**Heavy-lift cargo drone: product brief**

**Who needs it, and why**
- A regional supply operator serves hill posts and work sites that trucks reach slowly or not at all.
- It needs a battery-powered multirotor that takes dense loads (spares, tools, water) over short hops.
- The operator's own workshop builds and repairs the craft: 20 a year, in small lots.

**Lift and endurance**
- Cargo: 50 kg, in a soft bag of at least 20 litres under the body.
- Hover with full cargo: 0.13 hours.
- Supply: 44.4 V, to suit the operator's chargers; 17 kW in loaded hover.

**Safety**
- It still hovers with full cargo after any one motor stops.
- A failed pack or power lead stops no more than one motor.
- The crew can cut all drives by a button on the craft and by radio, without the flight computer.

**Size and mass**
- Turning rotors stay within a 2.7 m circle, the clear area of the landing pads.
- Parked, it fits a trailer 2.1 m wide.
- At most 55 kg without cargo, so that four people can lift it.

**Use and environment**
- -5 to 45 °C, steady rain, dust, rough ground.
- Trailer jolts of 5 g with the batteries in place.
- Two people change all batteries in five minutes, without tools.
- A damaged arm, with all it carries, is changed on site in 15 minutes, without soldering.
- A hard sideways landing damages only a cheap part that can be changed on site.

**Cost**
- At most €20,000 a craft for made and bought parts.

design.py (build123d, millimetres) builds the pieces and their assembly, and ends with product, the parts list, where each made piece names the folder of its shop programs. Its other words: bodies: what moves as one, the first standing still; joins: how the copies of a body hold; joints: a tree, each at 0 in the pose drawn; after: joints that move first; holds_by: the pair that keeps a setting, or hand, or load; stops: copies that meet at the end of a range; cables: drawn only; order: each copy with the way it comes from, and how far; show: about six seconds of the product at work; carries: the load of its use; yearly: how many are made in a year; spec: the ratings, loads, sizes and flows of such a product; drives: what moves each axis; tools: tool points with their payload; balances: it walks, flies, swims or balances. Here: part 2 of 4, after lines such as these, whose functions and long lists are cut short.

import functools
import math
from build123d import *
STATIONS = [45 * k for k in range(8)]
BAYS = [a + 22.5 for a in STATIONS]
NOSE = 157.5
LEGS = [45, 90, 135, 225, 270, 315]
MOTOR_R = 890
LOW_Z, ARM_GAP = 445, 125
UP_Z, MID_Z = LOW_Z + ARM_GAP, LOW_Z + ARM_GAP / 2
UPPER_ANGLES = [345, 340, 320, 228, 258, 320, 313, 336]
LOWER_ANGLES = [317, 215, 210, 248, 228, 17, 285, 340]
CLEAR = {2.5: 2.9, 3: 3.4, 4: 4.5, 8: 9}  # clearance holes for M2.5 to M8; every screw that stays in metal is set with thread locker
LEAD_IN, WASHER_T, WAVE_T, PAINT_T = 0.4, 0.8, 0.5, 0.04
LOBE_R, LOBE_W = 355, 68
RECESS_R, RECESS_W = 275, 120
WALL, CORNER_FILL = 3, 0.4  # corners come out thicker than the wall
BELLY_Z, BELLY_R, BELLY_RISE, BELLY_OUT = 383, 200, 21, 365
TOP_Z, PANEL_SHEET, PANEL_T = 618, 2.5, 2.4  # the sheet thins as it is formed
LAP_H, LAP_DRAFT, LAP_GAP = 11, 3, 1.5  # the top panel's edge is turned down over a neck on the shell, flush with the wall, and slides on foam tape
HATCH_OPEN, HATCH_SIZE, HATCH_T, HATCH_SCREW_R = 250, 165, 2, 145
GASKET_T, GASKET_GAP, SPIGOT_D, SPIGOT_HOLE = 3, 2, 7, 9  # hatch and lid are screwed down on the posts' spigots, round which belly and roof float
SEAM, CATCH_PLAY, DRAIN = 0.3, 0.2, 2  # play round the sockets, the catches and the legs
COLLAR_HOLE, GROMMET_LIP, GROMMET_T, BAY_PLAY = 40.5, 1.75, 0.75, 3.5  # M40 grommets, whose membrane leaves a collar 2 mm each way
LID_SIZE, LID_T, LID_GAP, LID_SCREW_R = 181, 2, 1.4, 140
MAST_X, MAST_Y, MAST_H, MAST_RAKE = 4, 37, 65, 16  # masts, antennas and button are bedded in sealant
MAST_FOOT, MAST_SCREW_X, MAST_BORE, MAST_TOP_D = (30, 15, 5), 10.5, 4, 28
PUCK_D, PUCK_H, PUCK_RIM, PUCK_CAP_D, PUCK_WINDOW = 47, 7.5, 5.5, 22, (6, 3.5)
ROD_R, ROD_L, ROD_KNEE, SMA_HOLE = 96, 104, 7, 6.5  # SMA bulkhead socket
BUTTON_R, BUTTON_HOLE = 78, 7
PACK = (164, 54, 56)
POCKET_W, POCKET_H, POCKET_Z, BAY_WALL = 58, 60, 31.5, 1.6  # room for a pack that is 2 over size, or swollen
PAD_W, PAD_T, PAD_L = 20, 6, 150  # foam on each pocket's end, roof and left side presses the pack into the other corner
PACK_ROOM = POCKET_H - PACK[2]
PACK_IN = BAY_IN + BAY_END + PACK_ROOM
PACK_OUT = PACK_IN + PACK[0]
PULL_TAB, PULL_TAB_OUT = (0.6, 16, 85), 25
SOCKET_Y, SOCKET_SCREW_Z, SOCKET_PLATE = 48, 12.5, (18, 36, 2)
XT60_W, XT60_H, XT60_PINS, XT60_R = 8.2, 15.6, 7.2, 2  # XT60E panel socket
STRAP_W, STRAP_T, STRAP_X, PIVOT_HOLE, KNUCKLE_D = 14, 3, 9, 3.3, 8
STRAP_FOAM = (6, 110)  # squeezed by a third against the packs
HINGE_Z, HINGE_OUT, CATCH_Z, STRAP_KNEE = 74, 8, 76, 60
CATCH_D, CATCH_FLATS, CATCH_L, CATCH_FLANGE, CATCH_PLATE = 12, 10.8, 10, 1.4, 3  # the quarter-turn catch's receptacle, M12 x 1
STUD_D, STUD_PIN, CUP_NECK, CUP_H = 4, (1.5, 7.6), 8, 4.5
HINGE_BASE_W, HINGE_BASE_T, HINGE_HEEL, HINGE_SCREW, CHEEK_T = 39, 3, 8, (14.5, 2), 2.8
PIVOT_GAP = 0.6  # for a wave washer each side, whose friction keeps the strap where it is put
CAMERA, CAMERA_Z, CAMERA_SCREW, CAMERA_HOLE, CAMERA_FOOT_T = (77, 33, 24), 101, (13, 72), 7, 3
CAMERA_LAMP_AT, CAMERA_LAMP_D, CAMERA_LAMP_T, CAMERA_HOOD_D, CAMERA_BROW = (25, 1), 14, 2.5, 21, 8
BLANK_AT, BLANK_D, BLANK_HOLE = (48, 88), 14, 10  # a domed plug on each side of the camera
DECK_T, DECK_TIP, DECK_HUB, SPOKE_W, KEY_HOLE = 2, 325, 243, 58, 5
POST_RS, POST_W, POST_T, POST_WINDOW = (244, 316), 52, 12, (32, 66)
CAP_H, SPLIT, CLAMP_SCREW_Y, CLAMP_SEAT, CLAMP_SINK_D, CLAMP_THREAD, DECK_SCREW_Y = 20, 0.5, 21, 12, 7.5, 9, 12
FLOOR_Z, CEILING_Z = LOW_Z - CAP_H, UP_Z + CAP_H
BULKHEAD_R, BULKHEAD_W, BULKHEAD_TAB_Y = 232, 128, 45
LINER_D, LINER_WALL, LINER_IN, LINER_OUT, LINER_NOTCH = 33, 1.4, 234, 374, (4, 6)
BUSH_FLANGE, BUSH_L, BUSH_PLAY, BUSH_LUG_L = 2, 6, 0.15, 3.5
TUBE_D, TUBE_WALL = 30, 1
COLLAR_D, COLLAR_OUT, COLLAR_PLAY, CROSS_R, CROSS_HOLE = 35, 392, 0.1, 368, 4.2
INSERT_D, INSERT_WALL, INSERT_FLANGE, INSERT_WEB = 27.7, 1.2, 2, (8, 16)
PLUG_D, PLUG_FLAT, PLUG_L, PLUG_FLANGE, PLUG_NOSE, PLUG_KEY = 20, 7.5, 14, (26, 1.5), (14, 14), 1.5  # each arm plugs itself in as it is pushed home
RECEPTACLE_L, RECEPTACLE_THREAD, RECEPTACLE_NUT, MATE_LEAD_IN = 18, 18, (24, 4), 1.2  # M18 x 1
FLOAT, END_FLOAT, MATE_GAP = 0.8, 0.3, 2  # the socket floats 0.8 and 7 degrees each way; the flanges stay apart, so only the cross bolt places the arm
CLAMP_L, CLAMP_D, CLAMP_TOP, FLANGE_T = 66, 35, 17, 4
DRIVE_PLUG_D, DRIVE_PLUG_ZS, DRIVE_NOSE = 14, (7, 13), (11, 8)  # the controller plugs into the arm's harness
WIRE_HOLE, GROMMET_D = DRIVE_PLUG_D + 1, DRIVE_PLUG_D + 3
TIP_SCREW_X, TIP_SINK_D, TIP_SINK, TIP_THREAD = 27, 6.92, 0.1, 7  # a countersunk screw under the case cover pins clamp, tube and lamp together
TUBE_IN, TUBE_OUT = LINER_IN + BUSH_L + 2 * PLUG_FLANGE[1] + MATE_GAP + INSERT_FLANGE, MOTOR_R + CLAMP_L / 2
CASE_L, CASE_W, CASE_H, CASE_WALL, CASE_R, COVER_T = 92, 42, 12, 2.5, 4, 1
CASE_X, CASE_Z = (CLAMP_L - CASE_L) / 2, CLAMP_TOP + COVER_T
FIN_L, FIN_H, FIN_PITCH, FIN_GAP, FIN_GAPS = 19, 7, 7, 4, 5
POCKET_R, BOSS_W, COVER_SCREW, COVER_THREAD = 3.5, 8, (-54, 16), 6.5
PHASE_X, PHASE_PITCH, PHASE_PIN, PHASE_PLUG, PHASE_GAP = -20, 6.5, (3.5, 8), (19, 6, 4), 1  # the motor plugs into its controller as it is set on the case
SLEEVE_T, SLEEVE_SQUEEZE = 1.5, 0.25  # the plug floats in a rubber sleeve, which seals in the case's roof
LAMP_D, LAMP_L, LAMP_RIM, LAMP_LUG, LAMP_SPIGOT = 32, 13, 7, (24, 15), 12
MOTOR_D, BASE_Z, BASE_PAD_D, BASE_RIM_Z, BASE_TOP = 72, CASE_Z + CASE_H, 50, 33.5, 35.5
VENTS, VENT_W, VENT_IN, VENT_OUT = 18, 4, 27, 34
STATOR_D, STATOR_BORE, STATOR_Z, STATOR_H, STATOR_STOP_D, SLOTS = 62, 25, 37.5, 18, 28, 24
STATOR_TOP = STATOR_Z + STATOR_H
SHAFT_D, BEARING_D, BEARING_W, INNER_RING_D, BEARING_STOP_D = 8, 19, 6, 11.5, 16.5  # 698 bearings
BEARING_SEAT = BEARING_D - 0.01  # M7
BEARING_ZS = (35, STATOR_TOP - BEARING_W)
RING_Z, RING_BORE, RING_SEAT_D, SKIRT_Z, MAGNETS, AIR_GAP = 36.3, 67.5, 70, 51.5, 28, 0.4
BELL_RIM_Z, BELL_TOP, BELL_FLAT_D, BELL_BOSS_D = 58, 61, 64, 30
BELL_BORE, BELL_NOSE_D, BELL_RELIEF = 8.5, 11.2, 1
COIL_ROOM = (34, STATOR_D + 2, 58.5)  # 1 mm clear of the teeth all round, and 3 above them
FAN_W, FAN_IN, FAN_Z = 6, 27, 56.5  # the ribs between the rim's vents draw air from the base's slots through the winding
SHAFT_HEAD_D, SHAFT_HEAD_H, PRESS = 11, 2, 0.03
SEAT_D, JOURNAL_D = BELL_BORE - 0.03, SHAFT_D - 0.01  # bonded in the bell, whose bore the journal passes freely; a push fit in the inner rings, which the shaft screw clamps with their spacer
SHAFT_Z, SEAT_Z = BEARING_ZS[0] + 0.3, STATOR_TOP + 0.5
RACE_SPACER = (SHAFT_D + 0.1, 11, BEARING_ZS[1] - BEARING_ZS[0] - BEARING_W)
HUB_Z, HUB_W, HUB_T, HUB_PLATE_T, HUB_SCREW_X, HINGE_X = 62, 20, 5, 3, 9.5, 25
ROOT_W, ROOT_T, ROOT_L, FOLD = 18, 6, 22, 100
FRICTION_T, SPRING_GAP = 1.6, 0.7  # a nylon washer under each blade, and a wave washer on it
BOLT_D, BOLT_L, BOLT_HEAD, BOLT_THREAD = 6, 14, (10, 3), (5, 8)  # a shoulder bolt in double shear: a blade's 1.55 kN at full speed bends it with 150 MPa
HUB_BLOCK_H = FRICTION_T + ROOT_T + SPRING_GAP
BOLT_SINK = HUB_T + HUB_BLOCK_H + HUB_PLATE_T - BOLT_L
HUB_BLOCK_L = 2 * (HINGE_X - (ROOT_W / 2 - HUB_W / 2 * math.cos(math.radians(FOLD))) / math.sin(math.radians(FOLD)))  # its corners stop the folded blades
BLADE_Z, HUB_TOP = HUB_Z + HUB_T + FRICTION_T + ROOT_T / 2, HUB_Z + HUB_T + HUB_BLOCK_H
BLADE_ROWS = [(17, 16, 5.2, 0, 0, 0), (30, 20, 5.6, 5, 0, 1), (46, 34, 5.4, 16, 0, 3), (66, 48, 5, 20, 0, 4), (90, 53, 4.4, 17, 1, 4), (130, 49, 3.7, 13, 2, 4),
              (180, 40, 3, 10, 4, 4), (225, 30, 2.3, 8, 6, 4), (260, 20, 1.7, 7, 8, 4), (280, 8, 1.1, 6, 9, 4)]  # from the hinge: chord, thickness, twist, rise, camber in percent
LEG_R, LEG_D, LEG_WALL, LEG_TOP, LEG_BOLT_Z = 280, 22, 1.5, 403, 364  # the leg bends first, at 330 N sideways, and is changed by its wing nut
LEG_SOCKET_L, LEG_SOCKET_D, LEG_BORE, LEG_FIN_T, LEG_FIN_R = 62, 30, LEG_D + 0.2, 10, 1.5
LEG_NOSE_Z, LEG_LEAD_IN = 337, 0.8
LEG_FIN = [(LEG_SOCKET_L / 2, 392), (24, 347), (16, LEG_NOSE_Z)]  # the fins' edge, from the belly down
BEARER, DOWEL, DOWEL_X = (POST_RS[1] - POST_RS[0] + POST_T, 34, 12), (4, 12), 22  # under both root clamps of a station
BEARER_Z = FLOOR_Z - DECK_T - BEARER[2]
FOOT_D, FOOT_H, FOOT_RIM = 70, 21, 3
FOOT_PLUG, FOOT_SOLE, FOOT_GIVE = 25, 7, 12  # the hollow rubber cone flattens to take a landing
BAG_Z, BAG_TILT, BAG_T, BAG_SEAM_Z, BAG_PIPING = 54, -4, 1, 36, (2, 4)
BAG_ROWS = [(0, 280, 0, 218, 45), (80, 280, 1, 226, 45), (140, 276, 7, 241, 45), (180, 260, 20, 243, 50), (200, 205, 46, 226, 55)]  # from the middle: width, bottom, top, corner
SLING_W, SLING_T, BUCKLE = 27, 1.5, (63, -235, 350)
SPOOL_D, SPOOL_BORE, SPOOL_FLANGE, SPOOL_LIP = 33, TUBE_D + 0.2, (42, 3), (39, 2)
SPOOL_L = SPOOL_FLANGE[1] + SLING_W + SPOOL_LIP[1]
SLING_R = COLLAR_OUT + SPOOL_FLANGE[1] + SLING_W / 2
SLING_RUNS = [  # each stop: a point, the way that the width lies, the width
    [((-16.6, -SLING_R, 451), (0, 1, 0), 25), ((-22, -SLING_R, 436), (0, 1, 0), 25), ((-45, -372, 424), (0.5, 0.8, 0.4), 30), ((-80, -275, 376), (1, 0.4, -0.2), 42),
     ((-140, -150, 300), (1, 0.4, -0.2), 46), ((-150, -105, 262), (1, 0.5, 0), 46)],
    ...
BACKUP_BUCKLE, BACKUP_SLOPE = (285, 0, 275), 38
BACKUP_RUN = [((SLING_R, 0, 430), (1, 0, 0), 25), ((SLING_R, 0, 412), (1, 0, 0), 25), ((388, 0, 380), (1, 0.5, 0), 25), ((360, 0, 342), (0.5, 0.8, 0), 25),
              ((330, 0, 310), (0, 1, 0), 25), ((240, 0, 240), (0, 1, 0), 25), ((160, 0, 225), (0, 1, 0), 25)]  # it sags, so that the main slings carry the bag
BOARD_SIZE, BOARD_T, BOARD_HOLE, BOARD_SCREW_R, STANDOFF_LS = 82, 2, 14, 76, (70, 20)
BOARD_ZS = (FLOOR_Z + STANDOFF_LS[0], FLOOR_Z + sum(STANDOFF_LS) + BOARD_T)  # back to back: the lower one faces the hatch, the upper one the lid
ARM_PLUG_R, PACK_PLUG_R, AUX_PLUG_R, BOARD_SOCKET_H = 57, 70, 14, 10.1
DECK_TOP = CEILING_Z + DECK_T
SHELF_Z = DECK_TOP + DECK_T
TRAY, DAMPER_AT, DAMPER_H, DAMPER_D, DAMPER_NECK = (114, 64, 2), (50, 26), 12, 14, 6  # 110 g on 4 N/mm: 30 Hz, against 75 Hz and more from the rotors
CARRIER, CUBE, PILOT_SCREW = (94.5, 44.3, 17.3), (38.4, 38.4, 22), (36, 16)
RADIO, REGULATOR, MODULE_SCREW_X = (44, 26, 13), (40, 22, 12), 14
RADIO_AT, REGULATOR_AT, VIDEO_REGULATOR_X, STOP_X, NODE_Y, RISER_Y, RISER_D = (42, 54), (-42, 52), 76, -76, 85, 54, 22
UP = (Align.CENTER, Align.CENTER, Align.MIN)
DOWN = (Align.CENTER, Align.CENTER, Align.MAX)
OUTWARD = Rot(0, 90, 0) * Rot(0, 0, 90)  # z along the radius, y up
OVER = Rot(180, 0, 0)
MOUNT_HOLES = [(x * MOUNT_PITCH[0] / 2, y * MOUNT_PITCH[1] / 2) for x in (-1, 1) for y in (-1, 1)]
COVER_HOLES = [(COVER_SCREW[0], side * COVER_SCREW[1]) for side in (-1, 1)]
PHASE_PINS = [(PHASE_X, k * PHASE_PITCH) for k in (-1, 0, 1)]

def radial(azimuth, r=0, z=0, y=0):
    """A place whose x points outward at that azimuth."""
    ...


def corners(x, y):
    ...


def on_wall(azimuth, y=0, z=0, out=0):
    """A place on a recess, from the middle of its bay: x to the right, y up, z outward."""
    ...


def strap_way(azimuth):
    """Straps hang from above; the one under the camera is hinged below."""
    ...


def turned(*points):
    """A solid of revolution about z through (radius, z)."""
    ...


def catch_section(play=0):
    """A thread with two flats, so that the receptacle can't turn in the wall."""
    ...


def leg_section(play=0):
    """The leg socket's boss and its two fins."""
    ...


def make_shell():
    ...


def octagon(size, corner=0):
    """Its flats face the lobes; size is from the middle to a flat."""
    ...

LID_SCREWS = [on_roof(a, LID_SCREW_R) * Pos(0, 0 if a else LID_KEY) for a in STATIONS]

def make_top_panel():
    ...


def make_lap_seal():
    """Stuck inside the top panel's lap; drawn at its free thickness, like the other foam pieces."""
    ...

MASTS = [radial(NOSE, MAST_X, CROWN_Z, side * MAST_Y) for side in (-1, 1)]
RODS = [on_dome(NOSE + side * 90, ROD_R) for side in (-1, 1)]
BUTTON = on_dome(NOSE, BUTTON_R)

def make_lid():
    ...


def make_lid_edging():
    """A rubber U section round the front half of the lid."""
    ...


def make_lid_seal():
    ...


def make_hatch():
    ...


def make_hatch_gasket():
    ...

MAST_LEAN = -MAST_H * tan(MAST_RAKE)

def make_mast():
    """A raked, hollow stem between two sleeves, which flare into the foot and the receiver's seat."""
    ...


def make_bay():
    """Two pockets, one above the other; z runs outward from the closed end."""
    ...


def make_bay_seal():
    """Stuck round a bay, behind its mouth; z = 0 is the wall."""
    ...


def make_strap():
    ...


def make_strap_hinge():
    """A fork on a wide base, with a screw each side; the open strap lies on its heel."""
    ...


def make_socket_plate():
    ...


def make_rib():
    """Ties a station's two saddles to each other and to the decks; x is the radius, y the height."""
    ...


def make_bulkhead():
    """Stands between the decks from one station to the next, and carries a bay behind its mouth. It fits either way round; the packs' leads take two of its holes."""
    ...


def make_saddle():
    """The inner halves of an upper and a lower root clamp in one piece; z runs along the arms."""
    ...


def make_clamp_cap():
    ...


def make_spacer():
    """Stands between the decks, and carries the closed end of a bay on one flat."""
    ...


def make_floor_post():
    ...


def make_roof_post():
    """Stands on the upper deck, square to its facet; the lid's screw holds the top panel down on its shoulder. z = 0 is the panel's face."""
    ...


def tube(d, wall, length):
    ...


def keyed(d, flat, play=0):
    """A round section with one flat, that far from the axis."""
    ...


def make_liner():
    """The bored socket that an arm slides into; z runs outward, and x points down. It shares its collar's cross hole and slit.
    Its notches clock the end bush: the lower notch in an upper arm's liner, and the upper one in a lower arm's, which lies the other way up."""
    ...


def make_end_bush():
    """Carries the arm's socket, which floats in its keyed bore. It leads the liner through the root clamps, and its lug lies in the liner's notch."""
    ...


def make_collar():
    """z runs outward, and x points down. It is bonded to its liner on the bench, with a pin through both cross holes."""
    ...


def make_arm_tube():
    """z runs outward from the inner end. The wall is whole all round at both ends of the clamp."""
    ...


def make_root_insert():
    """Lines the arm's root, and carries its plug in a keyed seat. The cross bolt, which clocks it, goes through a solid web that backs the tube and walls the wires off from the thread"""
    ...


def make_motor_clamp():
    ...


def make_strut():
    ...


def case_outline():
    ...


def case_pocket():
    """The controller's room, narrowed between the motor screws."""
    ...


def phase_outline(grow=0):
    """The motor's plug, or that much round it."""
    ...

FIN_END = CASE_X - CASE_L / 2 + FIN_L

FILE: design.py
def make_controller_case():
    """The controller's heat sink, between clamp and motor, with fins in the rotor's wash. With controller and cover it is one sealed module; the four motor screws free it and the motor."""
    with BuildPart() as case:
        extrude(case_outline(), CASE_H + FIN_H)
        with Locations((FIN_END, 0, CASE_H)):
            Box(CASE_L, CASE_W, FIN_H, align=(Align.MIN, Align.CENTER, Align.MIN), mode=Mode.SUBTRACT)
            with GridLocations(0, FIN_PITCH, 1, FIN_GAPS):
                Box(2 * FIN_L, FIN_GAP, FIN_H, align=UP, mode=Mode.SUBTRACT)
        extrude(case_pocket(), CASE_H - CASE_WALL, mode=Mode.SUBTRACT)
        with Locations(*MOUNT_HOLES):
            Cylinder(CLEAR[3] / 2, CASE_H, align=UP, mode=Mode.SUBTRACT)
        extrude(phase_outline(SLEEVE_T - SLEEVE_SQUEEZE), CASE_H, mode=Mode.SUBTRACT)
        with Locations(*COVER_HOLES):
            Cylinder(1.25, COVER_THREAD + 1.5, align=UP, mode=Mode.SUBTRACT)
    return case.part


def make_case_cover():
    with BuildPart() as cover:
        with BuildSketch():
            add(case_outline())
            Circle(WIRE_HOLE / 2, mode=Mode.SUBTRACT)
            with Locations(*MOUNT_HOLES):
                Circle(CLEAR[3] / 2, mode=Mode.SUBTRACT)
            with Locations(*COVER_HOLES):
                Circle(CLEAR[2.5] / 2, mode=Mode.SUBTRACT)
        extrude(amount=COVER_T)
    return cover.part


# ---------------------------------------------------------------- Motor and rotor
def vent_outline():
    with BuildSketch() as vent:
        with Locations(((VENT_IN + VENT_OUT) / 2, 0)):
            SlotOverall(VENT_OUT - VENT_IN, VENT_W)
    return vent.sketch


def make_motor_base():
    r, boss, seat, stop = MOTOR_D / 2, STATOR_BORE / 2, BEARING_SEAT / 2, BEARING_STOP_D / 2
    low, high = BEARING_ZS[0] + BEARING_W, BEARING_ZS[1]
    with BuildPart() as base:
        add(turned((seat + LEAD_IN, BASE_Z), (BASE_PAD_D / 2, BASE_Z), (r, BASE_RIM_Z), (r, BASE_TOP), (STATOR_STOP_D / 2, BASE_TOP), (STATOR_STOP_D / 2, STATOR_Z),
                   (boss, STATOR_Z), (boss, STATOR_TOP - LEAD_IN), (boss - LEAD_IN, STATOR_TOP), (seat + LEAD_IN, STATOR_TOP), (seat, STATOR_TOP - LEAD_IN),
                   (seat, high), (stop, high), (stop, low), (seat, low), (seat, BASE_Z + LEAD_IN)))
        with BuildSketch(Plane.XY.offset(BASE_Z)):
            with PolarLocations(0, VENTS):
                add(vent_outline())
            with Locations(*MOUNT_HOLES):
                Circle(1.5)
            add(phase_outline(SLEEVE_T))
        extrude(amount=BASE_TOP - BASE_Z, mode=Mode.SUBTRACT)
    return base.part


def make_bell():
    """Is balanced with its shaft and magnets, by putty in the coil room"""
    r, seat = MOTOR_D / 2, RING_SEAT_D / 2
    inner, outer, ceiling = COIL_ROOM
    with BuildPart() as bell:
        add(turned((BELL_BORE / 2, STATOR_TOP), (BELL_NOSE_D / 2, STATOR_TOP), (BELL_NOSE_D / 2, STATOR_TOP + BELL_RELIEF), (inner / 2, STATOR_TOP + BELL_RELIEF),
                   (inner / 2, ceiling), (outer / 2, ceiling), (outer / 2, STATOR_TOP), (seat, STATOR_TOP), (seat, SKIRT_Z + 0.3), (seat + 0.3, SKIRT_Z), (r, SKIRT_Z),
                   (r, BELL_RIM_Z), (BELL_FLAT_D / 2, BELL_TOP), (BELL_BOSS_D / 2 + HUB_Z - BELL_TOP, BELL_TOP), (BELL_BOSS_D / 2, HUB_Z),
                   (BELL_BORE / 2 + LEAD_IN, HUB_Z), (BELL_BORE / 2, HUB_Z - LEAD_IN)))
        with Locations([(side * HUB_SCREW_X, 0, HUB_Z) for side in (-1, 1)]):
            Hole(1.5)
        with BuildSketch(Plane.XY.offset(FAN_Z)):
            with PolarLocations(r, VENTS):
                SlotOverall(2 * (r - FAN_IN), FAN_W)
        extrude(amount=HUB_Z - FAN_Z, mode=Mode.SUBTRACT)
    return bell.part


SHAFT_THREAD = 9


def make_shaft():
    """Its head holds the bell down and centres the hub."""
    r, seat, head, low, top = JOURNAL_D / 2, SEAT_D / 2, SHAFT_HEAD_D / 2 - 0.02, SHAFT_Z, HUB_Z + SHAFT_HEAD_H
    with BuildPart() as shaft:
        add(turned((0, low), (r - LEAD_IN, low), (r, low + LEAD_IN), (r, SEAT_Z), (seat, SEAT_Z), (seat, HUB_Z), (head, HUB_Z), (head, top - LEAD_IN), (head - LEAD_IN, top), (0, top)))
        with Locations(Pos(0, 0, low) * Rot(180, 0, 0)):
            Hole(2.5, SHAFT_THREAD + 3)
    return shaft.part


def hub_outline():
    with BuildSketch() as outline:
        SlotCenterToCenter(2 * HINGE_X, HUB_W)
    return outline.sketch


def make_hub():
    with BuildPart() as hub:
        extrude(hub_outline(), HUB_T)
        Box(HUB_BLOCK_L, HUB_W, HUB_T + HUB_BLOCK_H, align=UP)
        with Locations((0, 0, HUB_T + HUB_BLOCK_H)):
            Hole(SHAFT_HEAD_D / 2)
            with GridLocations(2 * HUB_SCREW_X, 0, 2, 1):
                Hole(CLEAR[3] / 2)
        with Locations(OVER), GridLocations(2 * HINGE_X, 0, 2, 1):
            CounterBoreHole(BOLT_D / 2, BOLT_HEAD[0] / 2 + 0.25, BOLT_SINK)
    return hub.part


def hub_plate_outline():
    with BuildSketch() as outline:
        add(hub_outline())
        with GridLocations(2 * HUB_SCREW_X, 0, 2, 1):
            Circle(CLEAR[3] / 2, mode=Mode.SUBTRACT)
    return outline.sketch


def make_hub_plate():
    with BuildPart() as plate:
        extrude(hub_plate_outline(), HUB_PLATE_T)
        with Locations((0, 0, HUB_PLATE_T)), GridLocations(2 * HINGE_X, 0, 2, 1):
            Hole(BOLT_D / 2)
    return plate.part


AEROFOIL = [(0.4, 0), (0.33, 0.38), (0.12, 0.56), (-0.18, 0.46), (-0.46, 0.22), (-0.6, 0), (-0.46, -0.12), (-0.18, -0.28), (0.12, -0.42), (0.33, -0.32)]  # in chords and thicknesses


def make_blade(hand):
    """x runs from the hinge to the tip; hand is 1 for a rotor that turns anticlockwise, seen from above."""
    with BuildPart() as blade:
        for x, chord, thick, twist, rise, camber in BLADE_ROWS:
            with BuildSketch(Plane.YZ.offset(x)):
                with BuildLine(mode=Mode.PRIVATE) as foil:
                    points = [Vector(u * chord, v * thick + chord * camber / 100 * 4 * (0.4 - u) * (0.6 + u)).rotate(Axis.Z, twist) for u, v in AEROFOIL]
                    Spline([(hand * (p.X + (1.6 if twist == 0 else 0)), p.Y + rise) for p in points], periodic=True)
                make_face(foil.edges())
        loft()
        with BuildSketch():
            Circle(ROOT_W / 2)
            Rectangle(ROOT_L - 6, ROOT_W, align=(Align.MIN, Align.CENTER))
            with Locations((ROOT_L - 6, 0)):
                Circle(ROOT_W / 2)
            Circle(BOLT_D / 2 + 0.02, mode=Mode.SUBTRACT)  # its bronze bush is drawn in one with it
        extrude(amount=ROOT_T / 2, both=True)
    return blade.part


# ---------------------------------------------------------------- Legs and cargo
def make_leg_bearer():
    """Takes a leg's load straight into its station's two root clamps."""
    with BuildPart() as bearer:
        with BuildSketch():
            Rectangle(*BEARER[:2])
            Circle(4, mode=Mode.SUBTRACT)
            with Locations(*corners(LEG_R - POST_RS[0], DECK_SCREW_Y)):
                Circle(CLEAR[4] / 2, mode=Mode.SUBTRACT)
            with Locations((DOWEL_X, 0)):
                Circle(DOWEL[0] / 2 - 0.01, mode=Mode.SUBTRACT)
        extrude(amount=BEARER[2])
    return bearer.part


def make_leg_socket():
    """Goes in through the belly from outside, onto a dowel; one M8 screw down its bore holds it to the bearer."""
    with BuildPart() as socket:
        with BuildSketch(Plane.XY.offset(LEG_NOSE_Z)):
            add(leg_section())
        extrude(amount=BEARER_Z - LEG_NOSE_Z)
        with BuildSketch(Plane.XZ):
            for side in (-1, 1):
                Polygon(*[(side * x, z) for x, z in (*LEG_FIN, (LEG_SOCKET_L, LEG_NOSE_Z))[::side]], align=None)
        extrude(amount=LEG_FIN_T, both=True, mode=Mode.SUBTRACT)
        with Locations(Pos(0, 0, LEG_NOSE_Z) * OVER):
            CounterSinkHole(LEG_BORE / 2, LEG_BORE / 2 + LEG_LEAD_IN, LEG_TOP - LEG_NOSE_Z, 90)
            Hole(CLEAR[8] / 2)
        with Locations((DOWEL_X, 0, BEARER_Z)):
            Hole(DOWEL[0] / 2 + 0.05, DOWEL[1] / 2 + 1)
        with Locations(Pos(0, 0, LEG_BOLT_Z) * Rot(90, 0, 0)):
            Cylinder(CLEAR[4] / 2, 2 * LEG_SOCKET_D, mode=Mode.SUBTRACT)
    return socket.part


def make_leg():
    with BuildPart() as leg:
        add(tube(LEG_D, LEG_WALL, LEG_TOP - FOOT_H))
        with Locations(Pos(0, 0, LEG_BOLT_Z - FOOT_H) * Rot(90, 0, 0)):
            Cylinder(CROSS_HOLE / 2, 2 * LEG_D, mode=Mode.SUBTRACT)
    return leg.part


def make_foot():
    r, plug, top = FOOT_D / 2, LEG_D / 2 - LEG_WALL - 0.1, FOOT_H + FOOT_PLUG
    return turned((r - FOOT_SOLE, 0), (r, 0), (r - 0.2, FOOT_RIM), (LEG_D / 2 + 1, FOOT_H), (plug, FOOT_H), (plug, top - 2), (plug - 1, top), (0, top), (0, FOOT_GIVE), (LEG_D / 2, FOOT_GIVE))


def make_sling_spool():
    """Lies against the collar's end; its flange takes the sling's inward pull, 640 N at most, and keeps the webbing off the wing nut. The lip keeps a slack sling on."""
    bore, r, flange, lip, thick, end = SPOOL_BORE / 2, SPOOL_D / 2, SPOOL_FLANGE[0] / 2, SPOOL_LIP[0] / 2, SPOOL_FLANGE[1], SPOOL_L
    return turned((bore, 0), (flange, 0), (flange, thick - 1), (flange - 1, thick), (r, thick), (r, thick + SLING_W), (lip, thick + SLING_W), (lip, end - 1), (lip - 1, end), (bore, end))


BAG = Pos(0, 0, BAG_Z) * Rot(0, BAG_TILT, 0)


@functools.cache
def bag_form(inset):
    rows = [(-x, *rest) for x, *rest in BAG_ROWS[:0:-1]] + BAG_ROWS
    with BuildPart() as form:
        for x, width, low, high, corner in rows:
            with BuildSketch(Plane.YZ.offset(x * (1 - inset / BAG_ROWS[-1][0]))):
                with Locations((0, (low + high) / 2)):
                    RectangleRounded(width - 2 * inset, high - low - 2 * inset, corner - inset)
        loft()
    return form.part


def make_bag():
    with BuildPart() as bag:
        add(bag_form(-BAG_PIPING[0]))
        with Locations((0, 0, BAG_SEAM_Z)):
            Box(3 * BAG_ROWS[-1][0], 2 * BAG_ROWS[0][1], BAG_PIPING[1], mode=Mode.INTERSECT)  # piping on the base's seam
        add(bag_form(0))
        add(bag_form(1.5 * BAG_T), mode=Mode.SUBTRACT)
        with Locations((0, 0, BAG_ROWS[0][3])):
            Box(300, 3, 80, mode=Mode.SUBTRACT)  # the zip
    return bag.part


def webbing(*stops):
    """A flat strap through (point, the way that its width lies, width)."""
    points = [Vector(s[0]) for s in stops]
    with BuildPart() as strap:
        for k, (point, across, width) in enumerate(stops):
            along = sum(((b - a).normalized() for a, b in zip(points[max(k - 1, 0):k + 1], points[max(k - 1, 0) + 1:k + 2])), Vector()).normalized()
            flat = Vector(across) - along * along.dot(Vector(across))
            with BuildSketch(Plane(point, x_dir=flat, z_dir=along)):
                Rectangle(width, SLING_T)
        loft(ruled=True)
    return strap.part


def make_sling(side):
    """Runs from the bag once round the spool on a lower arm, and back to the bag through a buckle; webbing and buckle are drawn as one"""
    with BuildPart() as sling:
        for run in SLING_RUNS:
            add(webbing(*run))
        with Locations(Pos(BUCKLE) * Rot(-28, 0, -10)):
            Box(16, 34, 30)
        with Locations(Pos(0, -SLING_R, LOW_Z) * Rot(90, 0, 0)):
            Cylinder(SPOOL_D / 2 + SLING_T, SLING_W - 1)
            Cylinder(SPOOL_D / 2, 2 * SLING_W, mode=Mode.SUBTRACT)
        if side < 0:
            add(sling.part.rotate(Axis.Z, 180), mode=Mode.REPLACE)
        add(BAG * bag_form(0), mode=Mode.SUBTRACT)
    return sling.part


def make_backup_sling(side):
    """Runs slack from the bag's end round the spool on a lower arm without a leg; the webbing, doubled above its buckle, is drawn as one with it"""
    with BuildPart() as sling:
        add(webbing(*BACKUP_RUN))
        with Locations(Pos(BACKUP_BUCKLE) * Rot(0, -BACKUP_SLOPE, 0)):
            Box(34, 30, 16)
        with Locations(Pos(SLING_R, 0, LOW_Z) * Rot(0, 90, 0)):
            Cylinder(SPOOL_D / 2 + SLING_T, SLING_W - 1)
            Cylinder(SPOOL_D / 2, 2 * SLING_W, mode=Mode.SUBTRACT)
        if side < 0:
            add(sling.part.rotate(Axis.Z, 180), mode=Mode.REPLACE)
        add(BAG * bag_form(0), mode=Mode.SUBTRACT)
    return sling.part


# ---------------------------------------------------------------- Boards and avionics
def make_distribution_board():
    with BuildPart() as board:
        with BuildSketch():
            add(octagon(BOARD_SIZE))
            Circle(BOARD_HOLE / 2, mode=Mode.SUBTRACT)
            with PolarLocations(BOARD_SCREW_R, 8, BAYS[0]):
                Circle(1.6, mode=Mode.SUBTRACT)
        extrude(amount=BOARD_T)
    return board.part


def make_tray():
    with BuildPart() as tray:
        with BuildSketch():
            RectangleRounded(*TRAY[:2], 6)
            RectangleRounded(54, 30, 6, mode=Mode.SUBTRACT)
            with Locations(*corners(*DAMPER_AT)):
                Circle(DAMPER_NECK / 2, mode=Mode.SUBTRACT)
            with Locations(*corners(*PILOT_SCREW)):
                Circle(CLEAR[3] / 2, mode=Mode.SUBTRACT)
        extrude(amount=TRAY[2])
    return tray.part


# ---------------------------------------------------------------- Bought units, to their catalogue sizes
def make_stator():
    with BuildPart() as stator:
        with BuildSketch(Plane.XY.offset(STATOR_Z)):
            Circle(STATOR_D / 2)
            Circle(STATOR_D / 2 - 1.5, mode=Mode.SUBTRACT)
            with PolarLocations(STATOR_D / 2, SLOTS, 180 / SLOTS):
                Rectangle(6, 1.6, mode=Mode.SUBTRACT)
            Circle(18.5)
            Circle(STATOR_BORE / 2 + 0.02, mode=Mode.SUBTRACT)
        extrude(amount=STATOR_H)
        with BuildSketch(Plane.XY.offset(STATOR_Z - 1.6)):
            with PolarLocations(23.9, SLOTS):
                Trapezoid(6.6, 11.6, 84, rotation=90)
        extrude(amount=STATOR_H + 3.8)
        chamfer(stator.edges().filter_by(GeomType.CIRCLE).group_by(SortBy.RADIUS)[0], 0.5)
    return stator.part


def make_magnet_ring():
    r, seat, bore = MOTOR_D / 2, RING_SEAT_D / 2 - 0.02, RING_BORE / 2
    with BuildPart() as ring:
        add(turned((bore, RING_Z), (r, RING_Z), (r, SKIRT_Z), (seat, SKIRT_Z), (seat, STATOR_TOP - 0.4), (seat - 0.4, STATOR_TOP), (bore, STATOR_TOP)))
        with BuildSketch(Plane.XY.offset(STATOR_Z)):
            with PolarLocations(STATOR_D / 2 + AIR_GAP, MAGNETS):
                Rectangle(2.6, 6, align=(Align.MIN, Align.CENTER))
        extrude(amount=STATOR_H - 0.3)
    return ring.part


CONTROLLER_Z = CASE_H - CASE_WALL - 1.4  # the board's upper face, from the case's underside


def make_controller():
    """Its transistors lie against the case's roof. The motor's socket stands up into the roof's window, and the harness's socket down through the cover."""
    barrel = DRIVE_PLUG_ZS[1] - CASE_Z
    with BuildPart() as controller:
        with Locations((-6, 0, CONTROLLER_Z)):
            Box(70, 20.5, 1.6, align=DOWN)
            with Locations((14, 0)), GridLocations(7, 11, 6, 2):
                Box(6, 5, 1.4, align=UP)
        with Locations([Pos(-47.5, y, 5) * Rot(0, 90, 0) for y in (-5, 5)]):
            Cylinder(4, 15)
        with Locations((18, 0, CONTROLLER_Z - 1.6)):
            Box(10, 10, 1.4, align=DOWN)
        with BuildSketch(Plane.XY.offset(CASE_H - PHASE_GAP)):
            add(phase_outline(-SEAM))
        extrude(amount=-PHASE_PIN[1] - 1)
        with Locations([(x, y, CASE_H - PHASE_GAP) for x, y in PHASE_PINS]):
            CounterSinkHole(PHASE_PIN[0] / 2, PHASE_PIN[0] / 2 + LEAD_IN, PHASE_PIN[1], 90)
        with Locations((0, 0, barrel)):
            Cylinder(DRIVE_PLUG_D / 2, CONTROLLER_Z - barrel, align=UP)
        with BuildSketch(Plane.XY.offset(barrel)):
            add(keyed(DRIVE_NOSE[0], DRIVE_NOSE[0] / 2 - 1))
        extrude(amount=DRIVE_NOSE[1] + 0.5, mode=Mode.SUBTRACT)
    return controller.part


def make_drive_plug():
    """The harness has the slack to draw it out of the tube."""
    with BuildPart() as plug:
        with BuildSketch(Plane.XY.offset(DRIVE_PLUG_ZS[1])):
            add(keyed(DRIVE_NOSE[0], DRIVE_NOSE[0] / 2 - 1, PRESS / 2))
        extrude(amount=DRIVE_NOSE[1])
        chamfer(plug.faces().sort_by(Axis.Z)[-1].edges(), 0.6)
        with Locations((0, 0, DRIVE_PLUG_ZS[0])):
            Cylinder(DRIVE_PLUG_D / 2, DRIVE_PLUG_ZS[1] - DRIVE_PLUG_ZS[0], align=UP)
    return plug.part


def make_phase_plug():
    """z = 0 is the motor's mounting face."""
    with BuildPart() as plug:
        with Locations(*PHASE_PINS):
            Cylinder(PHASE_PIN[0] / 2, PHASE_PIN[1], align=DOWN)
        chamfer(plug.edges().group_by(Axis.Z)[0], 0.8)
        extrude(phase_outline(), PHASE_PLUG[2])
    return plug.part


def make_phase_sleeve():
    with BuildPart() as sleeve:
        with BuildSketch(Plane.XY.offset(BASE_Z - CASE_WALL)):
            add(phase_outline(SLEEVE_T - 0.02))
        extrude(amount=BASE_TOP - BASE_Z + CASE_WALL)
        chamfer(sleeve.faces().sort_by(Axis.Z)[0].edges(), 0.6)
        extrude(phase_outline(0.02), BASE_TOP, mode=Mode.SUBTRACT)
    return sleeve.part


def make_grommet():
    """Seals the controller's socket in the cover and in the clamp."""
    bore, r, flange = DRIVE_PLUG_D / 2, WIRE_HOLE / 2, GROMMET_D / 2
    return turned((bore, TUBE_D / 2), (flange - LEAD_IN, TUBE_D / 2), (flange, TUBE_D / 2 + LEAD_IN), (flange, CLAMP_TOP), (r, CLAMP_TOP), (r, CASE_Z), (r + 0.6, CASE_Z), (r - 0.2, CASE_Z + 1.5), (bore, CASE_Z + 1.5))


def make_collar_grommet():
    """z = 0 is the lobe's face."""
    bore, r, lip, t = COLLAR_D / 2, COLLAR_HOLE / 2, COLLAR_HOLE / 2 + GROMMET_LIP, GROMMET_T
    return turned((bore, t), (lip - t, t), (lip, 0), (r, 0), (r, -WALL), (lip, -WALL), (r, -WALL - 2 * t), (r - t, -WALL - 2 * t), (r - t, 0), (bore, 0))


def make_riser_grommet():
    r = RISER_D / 2
    return turned((r - 2, -1.5), (r + 2, -1.5), (r + 2, 0), (r, 0), (r, DECK_T), (r + 2, DECK_T), (r + 2, DECK_T + 1.5), (r - 2, DECK_T + 1.5))


def make_strap_foam():
    with BuildPart() as foam:
        with Locations((STRAP_X, 0, 0)):
            Box(*STRAP_FOAM, STRAP_W, align=(Align.MAX, Align.CENTER, Align.CENTER))
    return foam.part


def make_pack_pad():
    """Two strips from the pocket's end, along its roof and its side, skived where the pack comes in; they are drawn as one"""
    with BuildPart() as pad:
        for plane, wall in ((Plane.YZ, POCKET_H / 2), (Plane.YZ.rotated((0, 0, 90)), POCKET_W / 2)):
            with BuildSketch(plane):
                Polygon((-PAD_W / 2, 0), (wall, 0), (wall, PAD_L), (wall - PAD_T, PAD_L - 3 * PAD_T), (wall - PAD_T, PAD_T), (-PAD_W / 2, PAD_T), align=None)
            extrude(amount=PAD_W / 2, both=True)
    return pad.part


def make_pull_tab():
    with BuildPart() as tab:
        with Locations((-PACK[1] / 2, 0, PACK[0] + PULL_TAB_OUT)):
            Box(*PULL_TAB, align=(Align.MAX, Align.CENTER, Align.MAX))
    return tab.part


CUP_Z = CATCH_FLANGE + STRAP_T


def make_catch_receptacle():
    """The stud's pin passes the slot, and turns behind the front plate between two lugs; z = 0 is the wall."""
    room, pin, behind = STUD_PIN[1] / 2 + 0.8, STUD_PIN[0] / 2, CATCH_FLANGE - CATCH_PLATE
    with BuildPart() as receptacle:
        extrude(catch_section(), -CATCH_L)
        Cylinder(CATCH_D / 2 + 1.5, CATCH_FLANGE, align=UP)
        with BuildSketch(Plane.XY.offset(behind)):
            Circle(room)
            with Locations([(side * (pin + room / 2), -side * (pin + room / 2)) for side in (-1, 1)]):
                Rectangle(room, room, mode=Mode.SUBTRACT)
            Circle(STUD_D / 2 + 0.7)
        extrude(amount=-CATCH_L / 2, mode=Mode.SUBTRACT)
        with BuildSketch(Plane.XY.offset(behind)):
            SlotOverall(2 * room - 0.1, STUD_D + 0.6, rotation=90)
        extrude(amount=CATCH_PLATE, mode=Mode.SUBTRACT)
    return receptacle.part


def make_catch_cup():
    """Holds the stud captive, and the spring and detent that keep it locked."""
    bore, neck, r = STUD_D / 2 + 0.1, (CUP_NECK + PRESS) / 2, 5.5
    return turned((bore, CATCH_FLANGE), (neck - LEAD_IN, CATCH_FLANGE), (neck, CATCH_FLANGE + LEAD_IN), (neck, CUP_Z), (r, CUP_Z), (r, CUP_Z + CUP_H - 1), (r - 1, CUP_Z + CUP_H), (bore, CUP_Z + CUP_H))


def make_catch_stud():
    pin, head = CATCH_FLANGE - CATCH_PLATE - STUD_PIN[0] / 2, CUP_Z + CUP_H
    with BuildPart() as stud:
        add(turned((0, pin - 2), (STUD_D / 2 - 0.8, pin - 2), (STUD_D / 2, pin - 1.2), (STUD_D / 2, head), (4, head), (4, head + 1.5), (0, head + 1.5)))
        with Locations(Pos(0, 0, pin) * Rot(0, 90, 0)):
            Cylinder(STUD_PIN[0] / 2, STUD_PIN[1])
        with BuildSketch(Plane.XZ):
            with Locations((0, head + 4.5)):
                RectangleRounded(STRAP_W, 8, 3)
        extrude(amount=1.2, both=True)
    return stud.part


def plug_nose(play=0):
    return keyed(PLUG_NOSE[0], PLUG_NOSE[0] / 2 - PLUG_KEY, play)


def make_arm_plug():
    """z runs outward from the back of its flange."""
    with BuildPart() as plug:
        extrude(keyed(PLUG_D, PLUG_FLAT), PLUG_L)
        Cylinder(PLUG_FLANGE[0] / 2, PLUG_FLANGE[1], align=DOWN)
        extrude(plug_nose(), -PLUG_FLANGE[1] - PLUG_NOSE[1])
        chamfer(plug.faces().sort_by(Axis.Z)[0].edges(), MATE_LEAD_IN)
    return plug.part


SOCKET_SHOULDER = BUSH_L + BUSH_FLANGE + END_FLOAT


def make_arm_socket():
    """Its nut is tightened on a shoulder, and so leaves it loose in the bush."""
    with BuildPart() as socket:
        extrude(keyed(PLUG_D, PLUG_FLAT), -SOCKET_SHOULDER)
        extrude(keyed(RECEPTACLE_THREAD, PLUG_FLAT), -RECEPTACLE_L)
        Cylinder(PLUG_FLANGE[0] / 2, PLUG_FLANGE[1], align=UP)
        with BuildSketch(Plane.XY.offset(PLUG_FLANGE[1])):
            add(plug_nose(0.1))
        extrude(amount=-PLUG_NOSE[1] - 0.5, mode=Mode.SUBTRACT)
        chamfer(socket.faces().sort_by(Axis.Z)[-1].inner_wires()[0].edges(), MATE_LEAD_IN)
    return socket.part

LAMP_PLUG_R, LAMP_SCREW_Z = TUBE_D / 2 - TUBE_WALL - 0.1, TIP_SCREW_X - CLAMP_L / 2


def make_lamp():
    r, plug = LAMP_D / 2, LAMP_PLUG_R
    with BuildPart() as lamp:
        add(turned((0, -LAMP_SPIGOT), (plug - 0.5, -LAMP_SPIGOT), (plug, 0.5 - LAMP_SPIGOT), (plug, 0), (r, 0), (r, LAMP_RIM), (r - 5, LAMP_RIM + 1), (r - 6, LAMP_L), (0, LAMP_L)))
        fillet(lamp.edges().sort_by(Axis.Z)[-1], 4)
        with BuildSketch():
            RectangleRounded(*LAMP_LUG, 3, align=(Align.MIN, Align.CENTER))
        extrude(amount=LAMP_RIM - 1)
        with Locations(Pos(-plug, 0, LAMP_SCREW_Z) * Rot(0, -90, 0)):
            Hole(1.5, TIP_THREAD)
    return lamp.part


def make_pack():
    with BuildPart() as pack:
        Box(PACK[1], PACK[2], PACK[0], align=UP)
        fillet(pack.edges(), 3)
    return pack.part


def make_pack_socket():
    """z = 0 is the inside of the wall."""
    with BuildPart() as socket:
        with BuildSketch(Plane.XY.offset(-4)):
            RectangleRounded(13, 33, 5)
            with Locations((0, -SOCKET_SCREW_Z), (0, SOCKET_SCREW_Z)):
                Circle(1.25, mode=Mode.SUBTRACT)
        extrude(amount=4)
        with BuildSketch(Plane.XY.offset(-9)):
            RectangleRounded(XT60_W, XT60_H, XT60_R)
        extrude(amount=9 + WALL + SOCKET_PLATE[2])
        with BuildSketch(Plane.XY.offset(-2)):
            RectangleRounded(XT60_W - 1.6, XT60_H - 1.6, XT60_R - 0.8)
        extrude(amount=10, mode=Mode.SUBTRACT)
    return socket.part


def make_pack_plug():
    with BuildPart() as plug:
        with BuildSketch():
            RectangleRounded(XT60_W, XT60_H, XT60_R)
        extrude(amount=9)
        with BuildSketch():
            RectangleRounded(XT60_W - 1.6 + PRESS, XT60_H - 1.6 + PRESS, XT60_R - 0.8)
        extrude(amount=-6.5)
    return plug.part


def make_lead_plug():
    """The grip of an XT60 plug, keyed by two cut corners. Its pins, which stand in the board's socket, are left off, and its wires run on to the pads"""
    with BuildPart() as plug:
        Box(XT60_W, XT60_H, 8, align=UP)
        chamfer(plug.edges().filter_by(Axis.Z).group_by(Axis.Y)[0], 2.5)
    return plug.part


def make_balance_plug():
    with BuildPart() as plug:
        Box(16, 5, 8, align=UP)
    return plug.part


def make_camera():
    """A lens under a sloping brow between two hooded lamps, on a forked bracket. Its back stands clear of the top panel's lap."""
    width, height, depth = CAMERA
    drop, face, lamps = CAMERA_SCREW[1] - CAMERA_Z, depth - 3, [(side * CAMERA_LAMP_AT[0], CAMERA_LAMP_AT[1]) for side in (-1, 1)]
    with BuildPart() as camera:
        with BuildSketch():
            Polygon(*[(side * x, y) for side in (1, -1) for x, y in ((width / 2 - 2, -height / 2), (width / 2, 4), (width / 2 - 9, height / 2))[::side]], align=None)
        extrude(amount=face)
        with BuildSketch(Plane.YZ):
            Polygon((0, face), (height / 2, face - CAMERA_BROW), (height / 2, face), align=None)
            with Locations((TOP_Z - LAP_H - LAP_GAP - MID_Z - CAMERA_Z, 0)):
                Rectangle(height, LAP_GAP, align=(Align.MIN, Align.MIN))
        extrude(amount=width, both=True, mode=Mode.SUBTRACT)
        with BuildSketch(Plane.XY.offset(depth)):
            with Locations(*lamps):
                Circle(CAMERA_HOOD_D / 2)
                Rectangle(CAMERA_HOOD_D, height / 2 - 2, align=(Align.CENTER, Align.MAX))
            with Locations((0, -1)):
                Circle(6)
        extrude(amount=face - CAMERA_BROW - depth)
        chamfer(camera.faces().group_by(Axis.Z)[-1].edges(), 0.8)
        with Locations([(x, y, depth) for x, y in lamps]):
            Hole(CAMERA_LAMP_D / 2, CAMERA_LAMP_T)
        with Locations((0, -1, depth)):
            Hole(3, 2)
        with BuildSketch():
            with Locations([(side * CAMERA_SCREW[0], drop) for side in (-1, 1)]):
                with Locations((0, 6)):
                    RectangleRounded(8, 22, 2)
                Circle(CLEAR[3] / 2, mode=Mode.SUBTRACT)
        extrude(amount=CAMERA_FOOT_T)
    return camera.part


def make_camera_lamp():
    with BuildPart() as lens:
        Cylinder(CAMERA_LAMP_D / 2 - 0.05, CAMERA_LAMP_T, align=DOWN)
        fillet(lens.edges().sort_by(Axis.Z)[-1], 1.5)
    return lens.part


def make_blanking_plug():
    r, stem, barb = BLANK_D / 2, BLANK_HOLE / 2, -WALL - 2
    with BuildPart() as plug:
        add(turned((stem - 1.3, barb), (stem - 0.5, barb), (stem + 0.3, -WALL), (stem, -WALL), (stem, 0), (r, 0), (r - 1.5, 2), (0, 2), (0, 0), (stem - 1.3, 0)))
        fillet(plug.edges().sort_by(Axis.Z)[-1], 3)
    return plug.part


def make_receiver():
    """A puck with a domed cover, a seam round its cap, and a lamp's window in its rim."""
    r = PUCK_D / 2
    with BuildPart() as puck:
        with BuildSketch(Plane.XZ):
            with BuildLine():
                Polyline((0, PUCK_H), (0, 0), (r - 1, 0), (r, 1), (r, PUCK_RIM))
                TangentArc((0, PUCK_H), (r, PUCK_RIM), tangent=(1, 0))
            make_face()
        revolve(axis=Axis.Z)
        with Locations((0, 0, PUCK_H - 1)):
            add(tube(PUCK_CAP_D, 0.6, 1), mode=Mode.SUBTRACT)
        with Locations(radial(90, r, (PUCK_RIM + 1) / 2)):
            Box(1.2, *PUCK_WINDOW, mode=Mode.SUBTRACT)
    return puck.part


def make_rod_antenna():
    """A flange, a grooved ferrule, and the whip on a slotted knuckle."""
    knuckle = 17
    with BuildPart() as rod:
        add(turned((0, -10), (3.175, -10), (3.175, 0), (4.2, 0), (4.2, 1), (3.3, 1), (4.2, 2.5), (4.2, 7), (3.8, 7.3), (4.2, 7.6), (4.2, knuckle), (0, knuckle)))
        with Locations(Pos(0, 0, knuckle) * Rot(0, -ROD_KNEE, 0)):
            add(turned((0, -1), (4.8, -1), (5.2, 25), (3.9, ROD_L - knuckle - 3.9), (0, ROD_L - knuckle - 3.9)))
            with Locations((0, 0, ROD_L - knuckle - 4.4)):
                Sphere(3.95)
            with Locations((5, 0, 3.5)):
                Box(4, 3.5, 6, mode=Mode.SUBTRACT)
    return rod.part


def make_button():
    with BuildPart() as button:
        add(turned((0, -14), (BUTTON_HOLE / 2, -14), (BUTTON_HOLE / 2, 0), (4.5, 0), (4.5, 1.5), (3, 1.5), (3, 4), (0, 4)))
        fillet(button.edges().sort_by(Axis.Z)[-1], 2)
    return button.part


def make_autopilot():
    with BuildPart() as pilot:
        Box(*CARRIER, align=UP)
        with Locations((8, 0, CARRIER[2] - 4)):
            Box(*CUBE, align=UP)
        fillet(pilot.edges().filter_by(Axis.Z), 2.5)
        with Locations([Pos(x, y) * Rot(180, 0, 0) for x, y in corners(*PILOT_SCREW)]):
            Hole(1.5, 7)
    return pilot.part


def make_module(size):
    """A finned case with two tapped holes in its base."""
    with BuildPart() as module:
        Box(*size, align=UP)
        with Locations((0, 0, size[2])), GridLocations(0, 4, 1, 5):
            Box(size[0], 2, 2.5, align=DOWN, mode=Mode.SUBTRACT)
        with Locations([Pos(side * MODULE_SCREW_X, 0) * Rot(180, 0, 0) for side in (-1, 1)]):
            Hole(1.5, 7)
    return module.part


def make_damper():
    """A thin hollow ball, buttoned into shelf and tray."""
    neck, bore, reach = DAMPER_NECK / 2, DAMPER_NECK / 2 - 1.2, DAMPER_H / 2 + DECK_T
    with BuildPart() as damper:
        Sphere(DAMPER_D / 2)
        Cylinder(DAMPER_D, DAMPER_H, mode=Mode.INTERSECT)
        for turn in (Rot(), OVER):
            add(turn * turned((0, 0), (neck, 0), (neck, reach), (neck + 1.2, reach), (neck - 0.5, reach + 2), (0, reach + 2)))
        Sphere(DAMPER_D / 2 - 1.2, mode=Mode.SUBTRACT)
        Cylinder(bore, 2 * DAMPER_H, mode=Mode.SUBTRACT)
    return damper.part


def make_standoff(length, stud):
    with BuildPart() as standoff:
        with BuildSketch():
            RegularPolygon(3, 6, major_radius=False)
        extrude(amount=length)
        with Locations(Rot(180, 0, 0)):
            Hole(1.5, 8)
        with Locations((0, 0, length)):
            if stud:
                Cylinder(1.5, stud, align=UP)
            else:
                Hole(1.5, 8)
    return standoff.part


# ---------------------------------------------------------------- Standard parts
HEADS = {"ISO4762": {3: (5.5, 3, 2.5), 4: (7, 4, 3), 8: (13, 8, 6)}, "ISO7380": {2.5: (4.7, 1.4, 1.5), 3: (5.7, 1.65, 2), 4: (7.6, 2.2, 2.5), 5: (9.5, 2.75, 3)}, "ISO10642": {3: (6.72, 0, 2), 4: (8.96, 0, 2.5)}}


@functools.cache
def make_screw(name):
    standard, size = name.split(" M")
    d, length = map(float, size.split("x"))
    across, high, key = HEADS[standard][d]
    r, tip = across / 2, min(d / 8, 0.6)
    head = {"ISO4762": [(d / 2, 0), (r, 0), (r, 0.9 * high), (0.9 * r, high), (0, high)],
            "ISO7380": [(d / 2, 0), (r, 0), (r, 0.15 * high), (0.85 * r, 0.5 * high), (0.42 * r, high), (0, high)],
            "ISO10642": [(d / 2, d / 2 - r), (r, 0), (0, 0)]}[standard]
    with BuildPart() as screw:
        add(turned((0, -length), (d / 2 - tip, -length), (d / 2, tip - length), *head))
        with BuildSketch(Plane.XY.offset(high)):
            RegularPolygon(key / 2, 6, major_radius=False)
        extrude(amount=-0.55 * (high or d - 1), mode=Mode.SUBTRACT)
    return screw.part


def make_shoulder_bolt():
    """z runs from under the head toward the nut."""
    (head, high), (d, threaded), r = BOLT_HEAD, BOLT_THREAD, BOLT_D / 2 - 0.015
    tip = BOLT_L + threaded
    with BuildPart() as bolt:
        add(turned((0, -high), (head / 2 - LEAD_IN, -high), (head / 2, LEAD_IN - high), (head / 2, 0), (r, 0), (r, BOLT_L - 0.2), (r - 0.2, BOLT_L), (d / 2, BOLT_L), (d / 2, tip - 0.6), (d / 2 - 0.6, tip), (0, tip)))
        with BuildSketch(Plane.XY.offset(-high)):
            RegularPolygon(1.5, 6, major_radius=False)
        extrude(amount=2.5, mode=Mode.SUBTRACT)
    return bolt.part


def make_dowel(d, length):
    r, tip = d / 2, d / 10
    return turned((0, 0), (r - tip, 0), (r, tip), (r, length - tip), (r - tip, length), (0, length))


def make_ring(bore, outside, thick):
    return tube(outside, (outside - bore) / 2, thick)


def make_bearing_ring(bore, outside):
    with BuildPart() as ring:
        add(make_ring(bore, outside, BEARING_W))
        chamfer([e for e in ring.edges().filter_by(GeomType.CIRCLE) if round(2 * e.radius, 2) in (SHAFT_D, BEARING_D)], 0.3)
    return ring.part


def make_insert(d, length):
    return turned((d / 2, -length), (d / 2 + 0.5, -length), (d / 2 + 0.5, 0), (d / 2, 0))


def make_lock_nut(d, across, hexagon, height):
    with BuildPart() as nut:
        with BuildSketch():
            RegularPolygon(across / 2, 6, major_radius=False)
        extrude(amount=hexagon)
        Cylinder(0.46 * across, height, align=UP)
        Hole(d / 2)
    return nut.part


def make_wing_nut():
    with BuildPart() as nut:
        Cone(4, 3.2, 7, align=UP)
        with BuildSketch(Plane.XZ):
            for side in (-1, 1):
                Polygon(*[(side * x, z) for x, z in ((2.6, 1.9), (3.7, 1.9), (7.8, 5), (10, 9.2), (6.8, 10.4), (2.6, 5.2))[::side]], align=None)
        extrude(amount=0.8, both=True)
        Hole(2)
    return nut.part


def make_panel_nut(bore, across=9, thick=2):
    with BuildPart() as nut:
        with BuildSketch():
            RegularPolygon(across / 2, 6, major_radius=False)
            Circle(bore / 2, mode=Mode.SUBTRACT)
        extrude(amount=thick)
    return nut.part


# ---------------------------------------------------------------- Places
ARMS = [(a, way) for a in STATIONS for way in (1, -1)]  # upper, then lower
ROOTS = [radial(a, 0, MID_Z + way * ARM_GAP / 2) for a, way in ARMS]
DRIVES = [root * Pos(MOTOR_R, 0) * Rot(90 - 90 * way, 0, 0) for root, (a, way) in zip(ROOTS, ARMS)]  # z points to the motor
CLAMPS = [root * Pos(MOTOR_R, 0) * Rot(0, 90 - 90 * way, 0) for root, (a, way) in zip(ROOTS, ARMS)]
SPINS = [root * Pos(MOTOR_R, 0) * Rot(0, 0, (UPPER_ANGLES if way > 0 else LOWER_ANGLES)[a // 45] - a) for root, (a, way) in zip(ROOTS, ARMS)]
ROTORS = [spin * Rot(90 - 90 * way, 0, 0) for spin, (a, way) in zip(SPINS, ARMS)]
HANDS = [way * (-1) ** (a // 45) for a, way in ARMS]  # neighbours, and the two of a pair, turn opposite ways
BLADES = [[spin * Rot(0, 0, turn) * Pos(HINGE_X, 0, way * BLADE_Z) for turn in (0, 180)] for spin, (a, way) in zip(SPINS, ARMS)]
CAPS = [root * Pos(r, 0) * OUTWARD * Rot(0, 0, 90 - 90 * way) for root, (a, way) in zip(ROOTS, ARMS) for r in POST_RS]
ALONG, SIDEWAYS = Rot(0, 90, 0), Rot(-90, 0, 0)  # z along x, z along y
POCKETS = [(a, z) for a in BAYS for z in (POCKET_Z, -POCKET_Z)]
HINGES = [on_wall(a, 0, strap_way(a) * HINGE_Z) * Rot(0, 0, 90 - 90 * strap_way(a)) for a in BAYS]
CATCHES = [on_wall(a, 0, -strap_way(a) * CATCH_Z) for a in BAYS]
STRAPS = [radial(a, RECESS_R, MID_Z) * Rot(90 * strap_way(a), 0, 0) for a in BAYS]
HINGE_SCREWS = [p * Pos(side * HINGE_SCREW[0], HINGE_SCREW[1]) for p in HINGES for side in (-1, 1)]
CAMERA_SCREWS = [on_wall(NOSE, side * CAMERA_SCREW[0], CAMERA_SCREW[1]) for side in (-1, 1)]
BALANCE_PLUGS = [radial(a, PACK_OUT + 40, MID_Z + z + 12, 52) * Rot(0, 0, 50) * ALONG for a, z in POCKETS]
BOARDS = [Pos(0, 0, BOARD_ZS[0] + BOARD_T) * OVER, Pos(0, 0, BOARD_ZS[1])]
FACES = [p * Pos(0, 0, BOARD_T) for p in BOARDS]  # z points away from the other board
LEAD_PLUGS = [p * radial(a, r, BOARD_SOCKET_H) for p in FACES for r in (ARM_PLUG_R, PACK_PLUG_R) for a in STATIONS]
PACKS = [radial(a, PACK_IN, MID_Z + z - PACK_ROOM / 2, PACK_ROOM / 2) * OUTWARD for a, z in POCKETS]
PIVOTS = [p * Pos(side * (STRAP_W + PIVOT_GAP) / 2 - WAVE_T / 2, 0, HINGE_OUT) * ALONG for p in HINGES for side in (-1, 1)]
SOCKET_R, PLUG_R = LINER_IN + BUSH_L, TUBE_IN - INSERT_FLANGE
BULKHEADS = [radial(a, BULKHEAD_R, MID_Z) * OUTWARD for a in BAYS]
LEGLESS = [a for a in STATIONS if a not in LEGS]
MAST_SCREWS = [p * Pos(side * MAST_SCREW_X, 0) * OVER for p in MASTS for side in (-1, 1)]
LOW, HIGH, SHELF = Pos(0, 0, FLOOR_Z - DECK_T), Pos(0, 0, DECK_TOP), Pos(0, 0, SHELF_Z)  # the outer faces of the decks and the shelf

if __name__ == "__main__":
    screw = make_screw
    saddle, cap, rib, liner, bush, spacer, floor_post = make_saddle(), make_clamp_cap(), make_rib(), make_liner(), make_end_bush(), make_spacer(), make_floor_post()
    collar, arm_tube, clamp, strut, case, cover = make_collar(), make_arm_tube(), make_motor_clamp(), make_strut(), make_controller_case(), make_case_cover()
    base, bell, shaft, hub, hub_plate = make_motor_base(), make_bell(), make_shaft(), make_hub(), make_hub_plate()
    stator, magnet_ring, controller, lamp, blades = make_stator(), make_magnet_ring(), make_controller(), make_lamp(), {hand: make_blade(hand) for hand in (1, -1)}
    inner_ring, outer_ring = make_bearing_ring(SHAFT_D, INNER_RING_D), make_bearing_ring(INNER_RING_D + 0.2, BEARING_D)
    grommet, sleeve, pad, pull_tab = make_grommet(), make_phase_sleeve(), make_pack_pad(), make_pull_tab()
    root_insert, arm_plug, arm_socket, race_spacer, shoulder_bolt = make_root_insert(), make_arm_plug(), make_arm_socket(), make_ring(*RACE_SPACER), make_shoulder_bolt()
    receptacle, cup, stud, catch_nut = make_catch_receptacle(), make_catch_cup(), make_catch_stud(), make_panel_nut(CATCH_D, 14)
    roof_post, bearer, dowel, spool, camera_lamp, blank = make_roof_post(), make_leg_bearer(), make_dowel(*DOWEL), make_sling_spool(), make_camera_lamp(), make_blanking_plug()
    bay, strap, hinge, socket_plate = make_bay(), make_strap(), make_strap_hinge(), make_socket_plate()
    pack, pack_socket, pack_plug, balance_plug, lead_plug = make_pack(), make_pack_socket(), make_pack_plug(), make_balance_plug(), make_lead_plug()
    leg_socket, leg, foot, mast, receiver, rod = make_leg_socket(), make_leg(), make_foot(), make_mast(), make_receiver(), make_rod_antenna()
    board, radio, regulator, damper = make_distribution_board(), make_module(RADIO), make_module(REGULATOR), make_damper()
    long_standoff, short_standoff = make_standoff(STANDOFF_LS[0], 0), make_standoff(STANDOFF_LS[1], 8)
    washer_4, washer_5, insert_3, sma_nut = make_ring(4.3, 9, WASHER_T), make_ring(5.3, 10, 1), make_insert(3, 4), make_panel_nut(6.35)
    lock_nut, lock_nut_5, wing_nut = make_lock_nut(3, 5.5, 2.4, 4), make_lock_nut(5, 8, 4.7, 6.2), make_wing_nut()
    wave_3, wave_6, nylon_6 = make_ring(3.2, 7, WAVE_T), make_ring(6.4, 12, WAVE_T), make_ring(6.4, 12, FRICTION_T)
    strap_foam, riser_grommet, collar_grommet, bay_seal, bulkhead = make_strap_foam(), make_riser_grommet(), make_collar_grommet(), make_bay_seal(), make_bulkhead()
    socket_nut, drive_plug, phase_plug = make_panel_nut(RECEPTACLE_THREAD, *RECEPTACLE_NUT), make_drive_plug(), make_phase_plug()
    assembly = Compound(children=[
        Location() * make_shell(),  # Shell-1
        Location() * make_top_panel(),  # Top panel-1
        Location() * make_lap_seal(),  # Lap seal-1
        *[root * Pos(LOBE_R, 0) * ALONG * collar_grommet for root in ROOTS],  # Collar grommet
        Location() * make_lid(),  # Lid-1
        Location() * make_lid_edging(),  # Lid edging-1
        Location() * make_lid_seal(),  # Lid seal-1
        *[p * Pos(0, 0, LID_GAP + LID_T + PAINT_T) * washer_4 for p in LID_SCREWS],  # Lid washer
        *[p * Pos(0, 0, LID_GAP + LID_T + PAINT_T + WASHER_T) * screw("ISO4762 M4x12") for p in LID_SCREWS],  # Lid screw
        *[p * mast for p in MASTS],  # Mast
        *[p * Pos(MAST_LEAN, 0, MAST_H) * receiver for p in MASTS],  # Satellite receiver
        *[p * insert_3 for p in MAST_SCREWS],  # Mast insert
        *[p * Pos(0, 0, LID_T) * screw("ISO7380 M3x6") for p in MAST_SCREWS],  # Mast screw
        *[p * rod for p in RODS],  # Rod antenna
        *[p * Pos(0, 0, -LID_T - 2.03) * sma_nut for p in RODS],  # Antenna nut
        BUTTON * make_button(),  # Arming button-1
        BUTTON * Pos(0, 0, -LID_T - 2.03) * make_panel_nut(BUTTON_HOLE),  # Button nut-1
        Pos(0, 0, BELLY_Z - GASKET_T) * make_hatch_gasket(),  # Hatch gasket-1
        Pos(0, 0, BELLY_Z - GASKET_GAP - HATCH_T) * make_hatch(),  # Hatch-1
        *[radial(a, HATCH_SCREW_R, BELLY_Z - GASKET_GAP - HATCH_T) * OVER * screw("ISO7380 M4x10") for a in STATIONS],  # Hatch screw
        on_wall(NOSE, 0, CAMERA_Z) * make_camera(),  # Camera-1
        *[on_wall(NOSE, side * CAMERA_LAMP_AT[0], CAMERA_Z + CAMERA_LAMP_AT[1], CAMERA[2]) * camera_lamp for side in (-1, 1)],  # Camera lamp
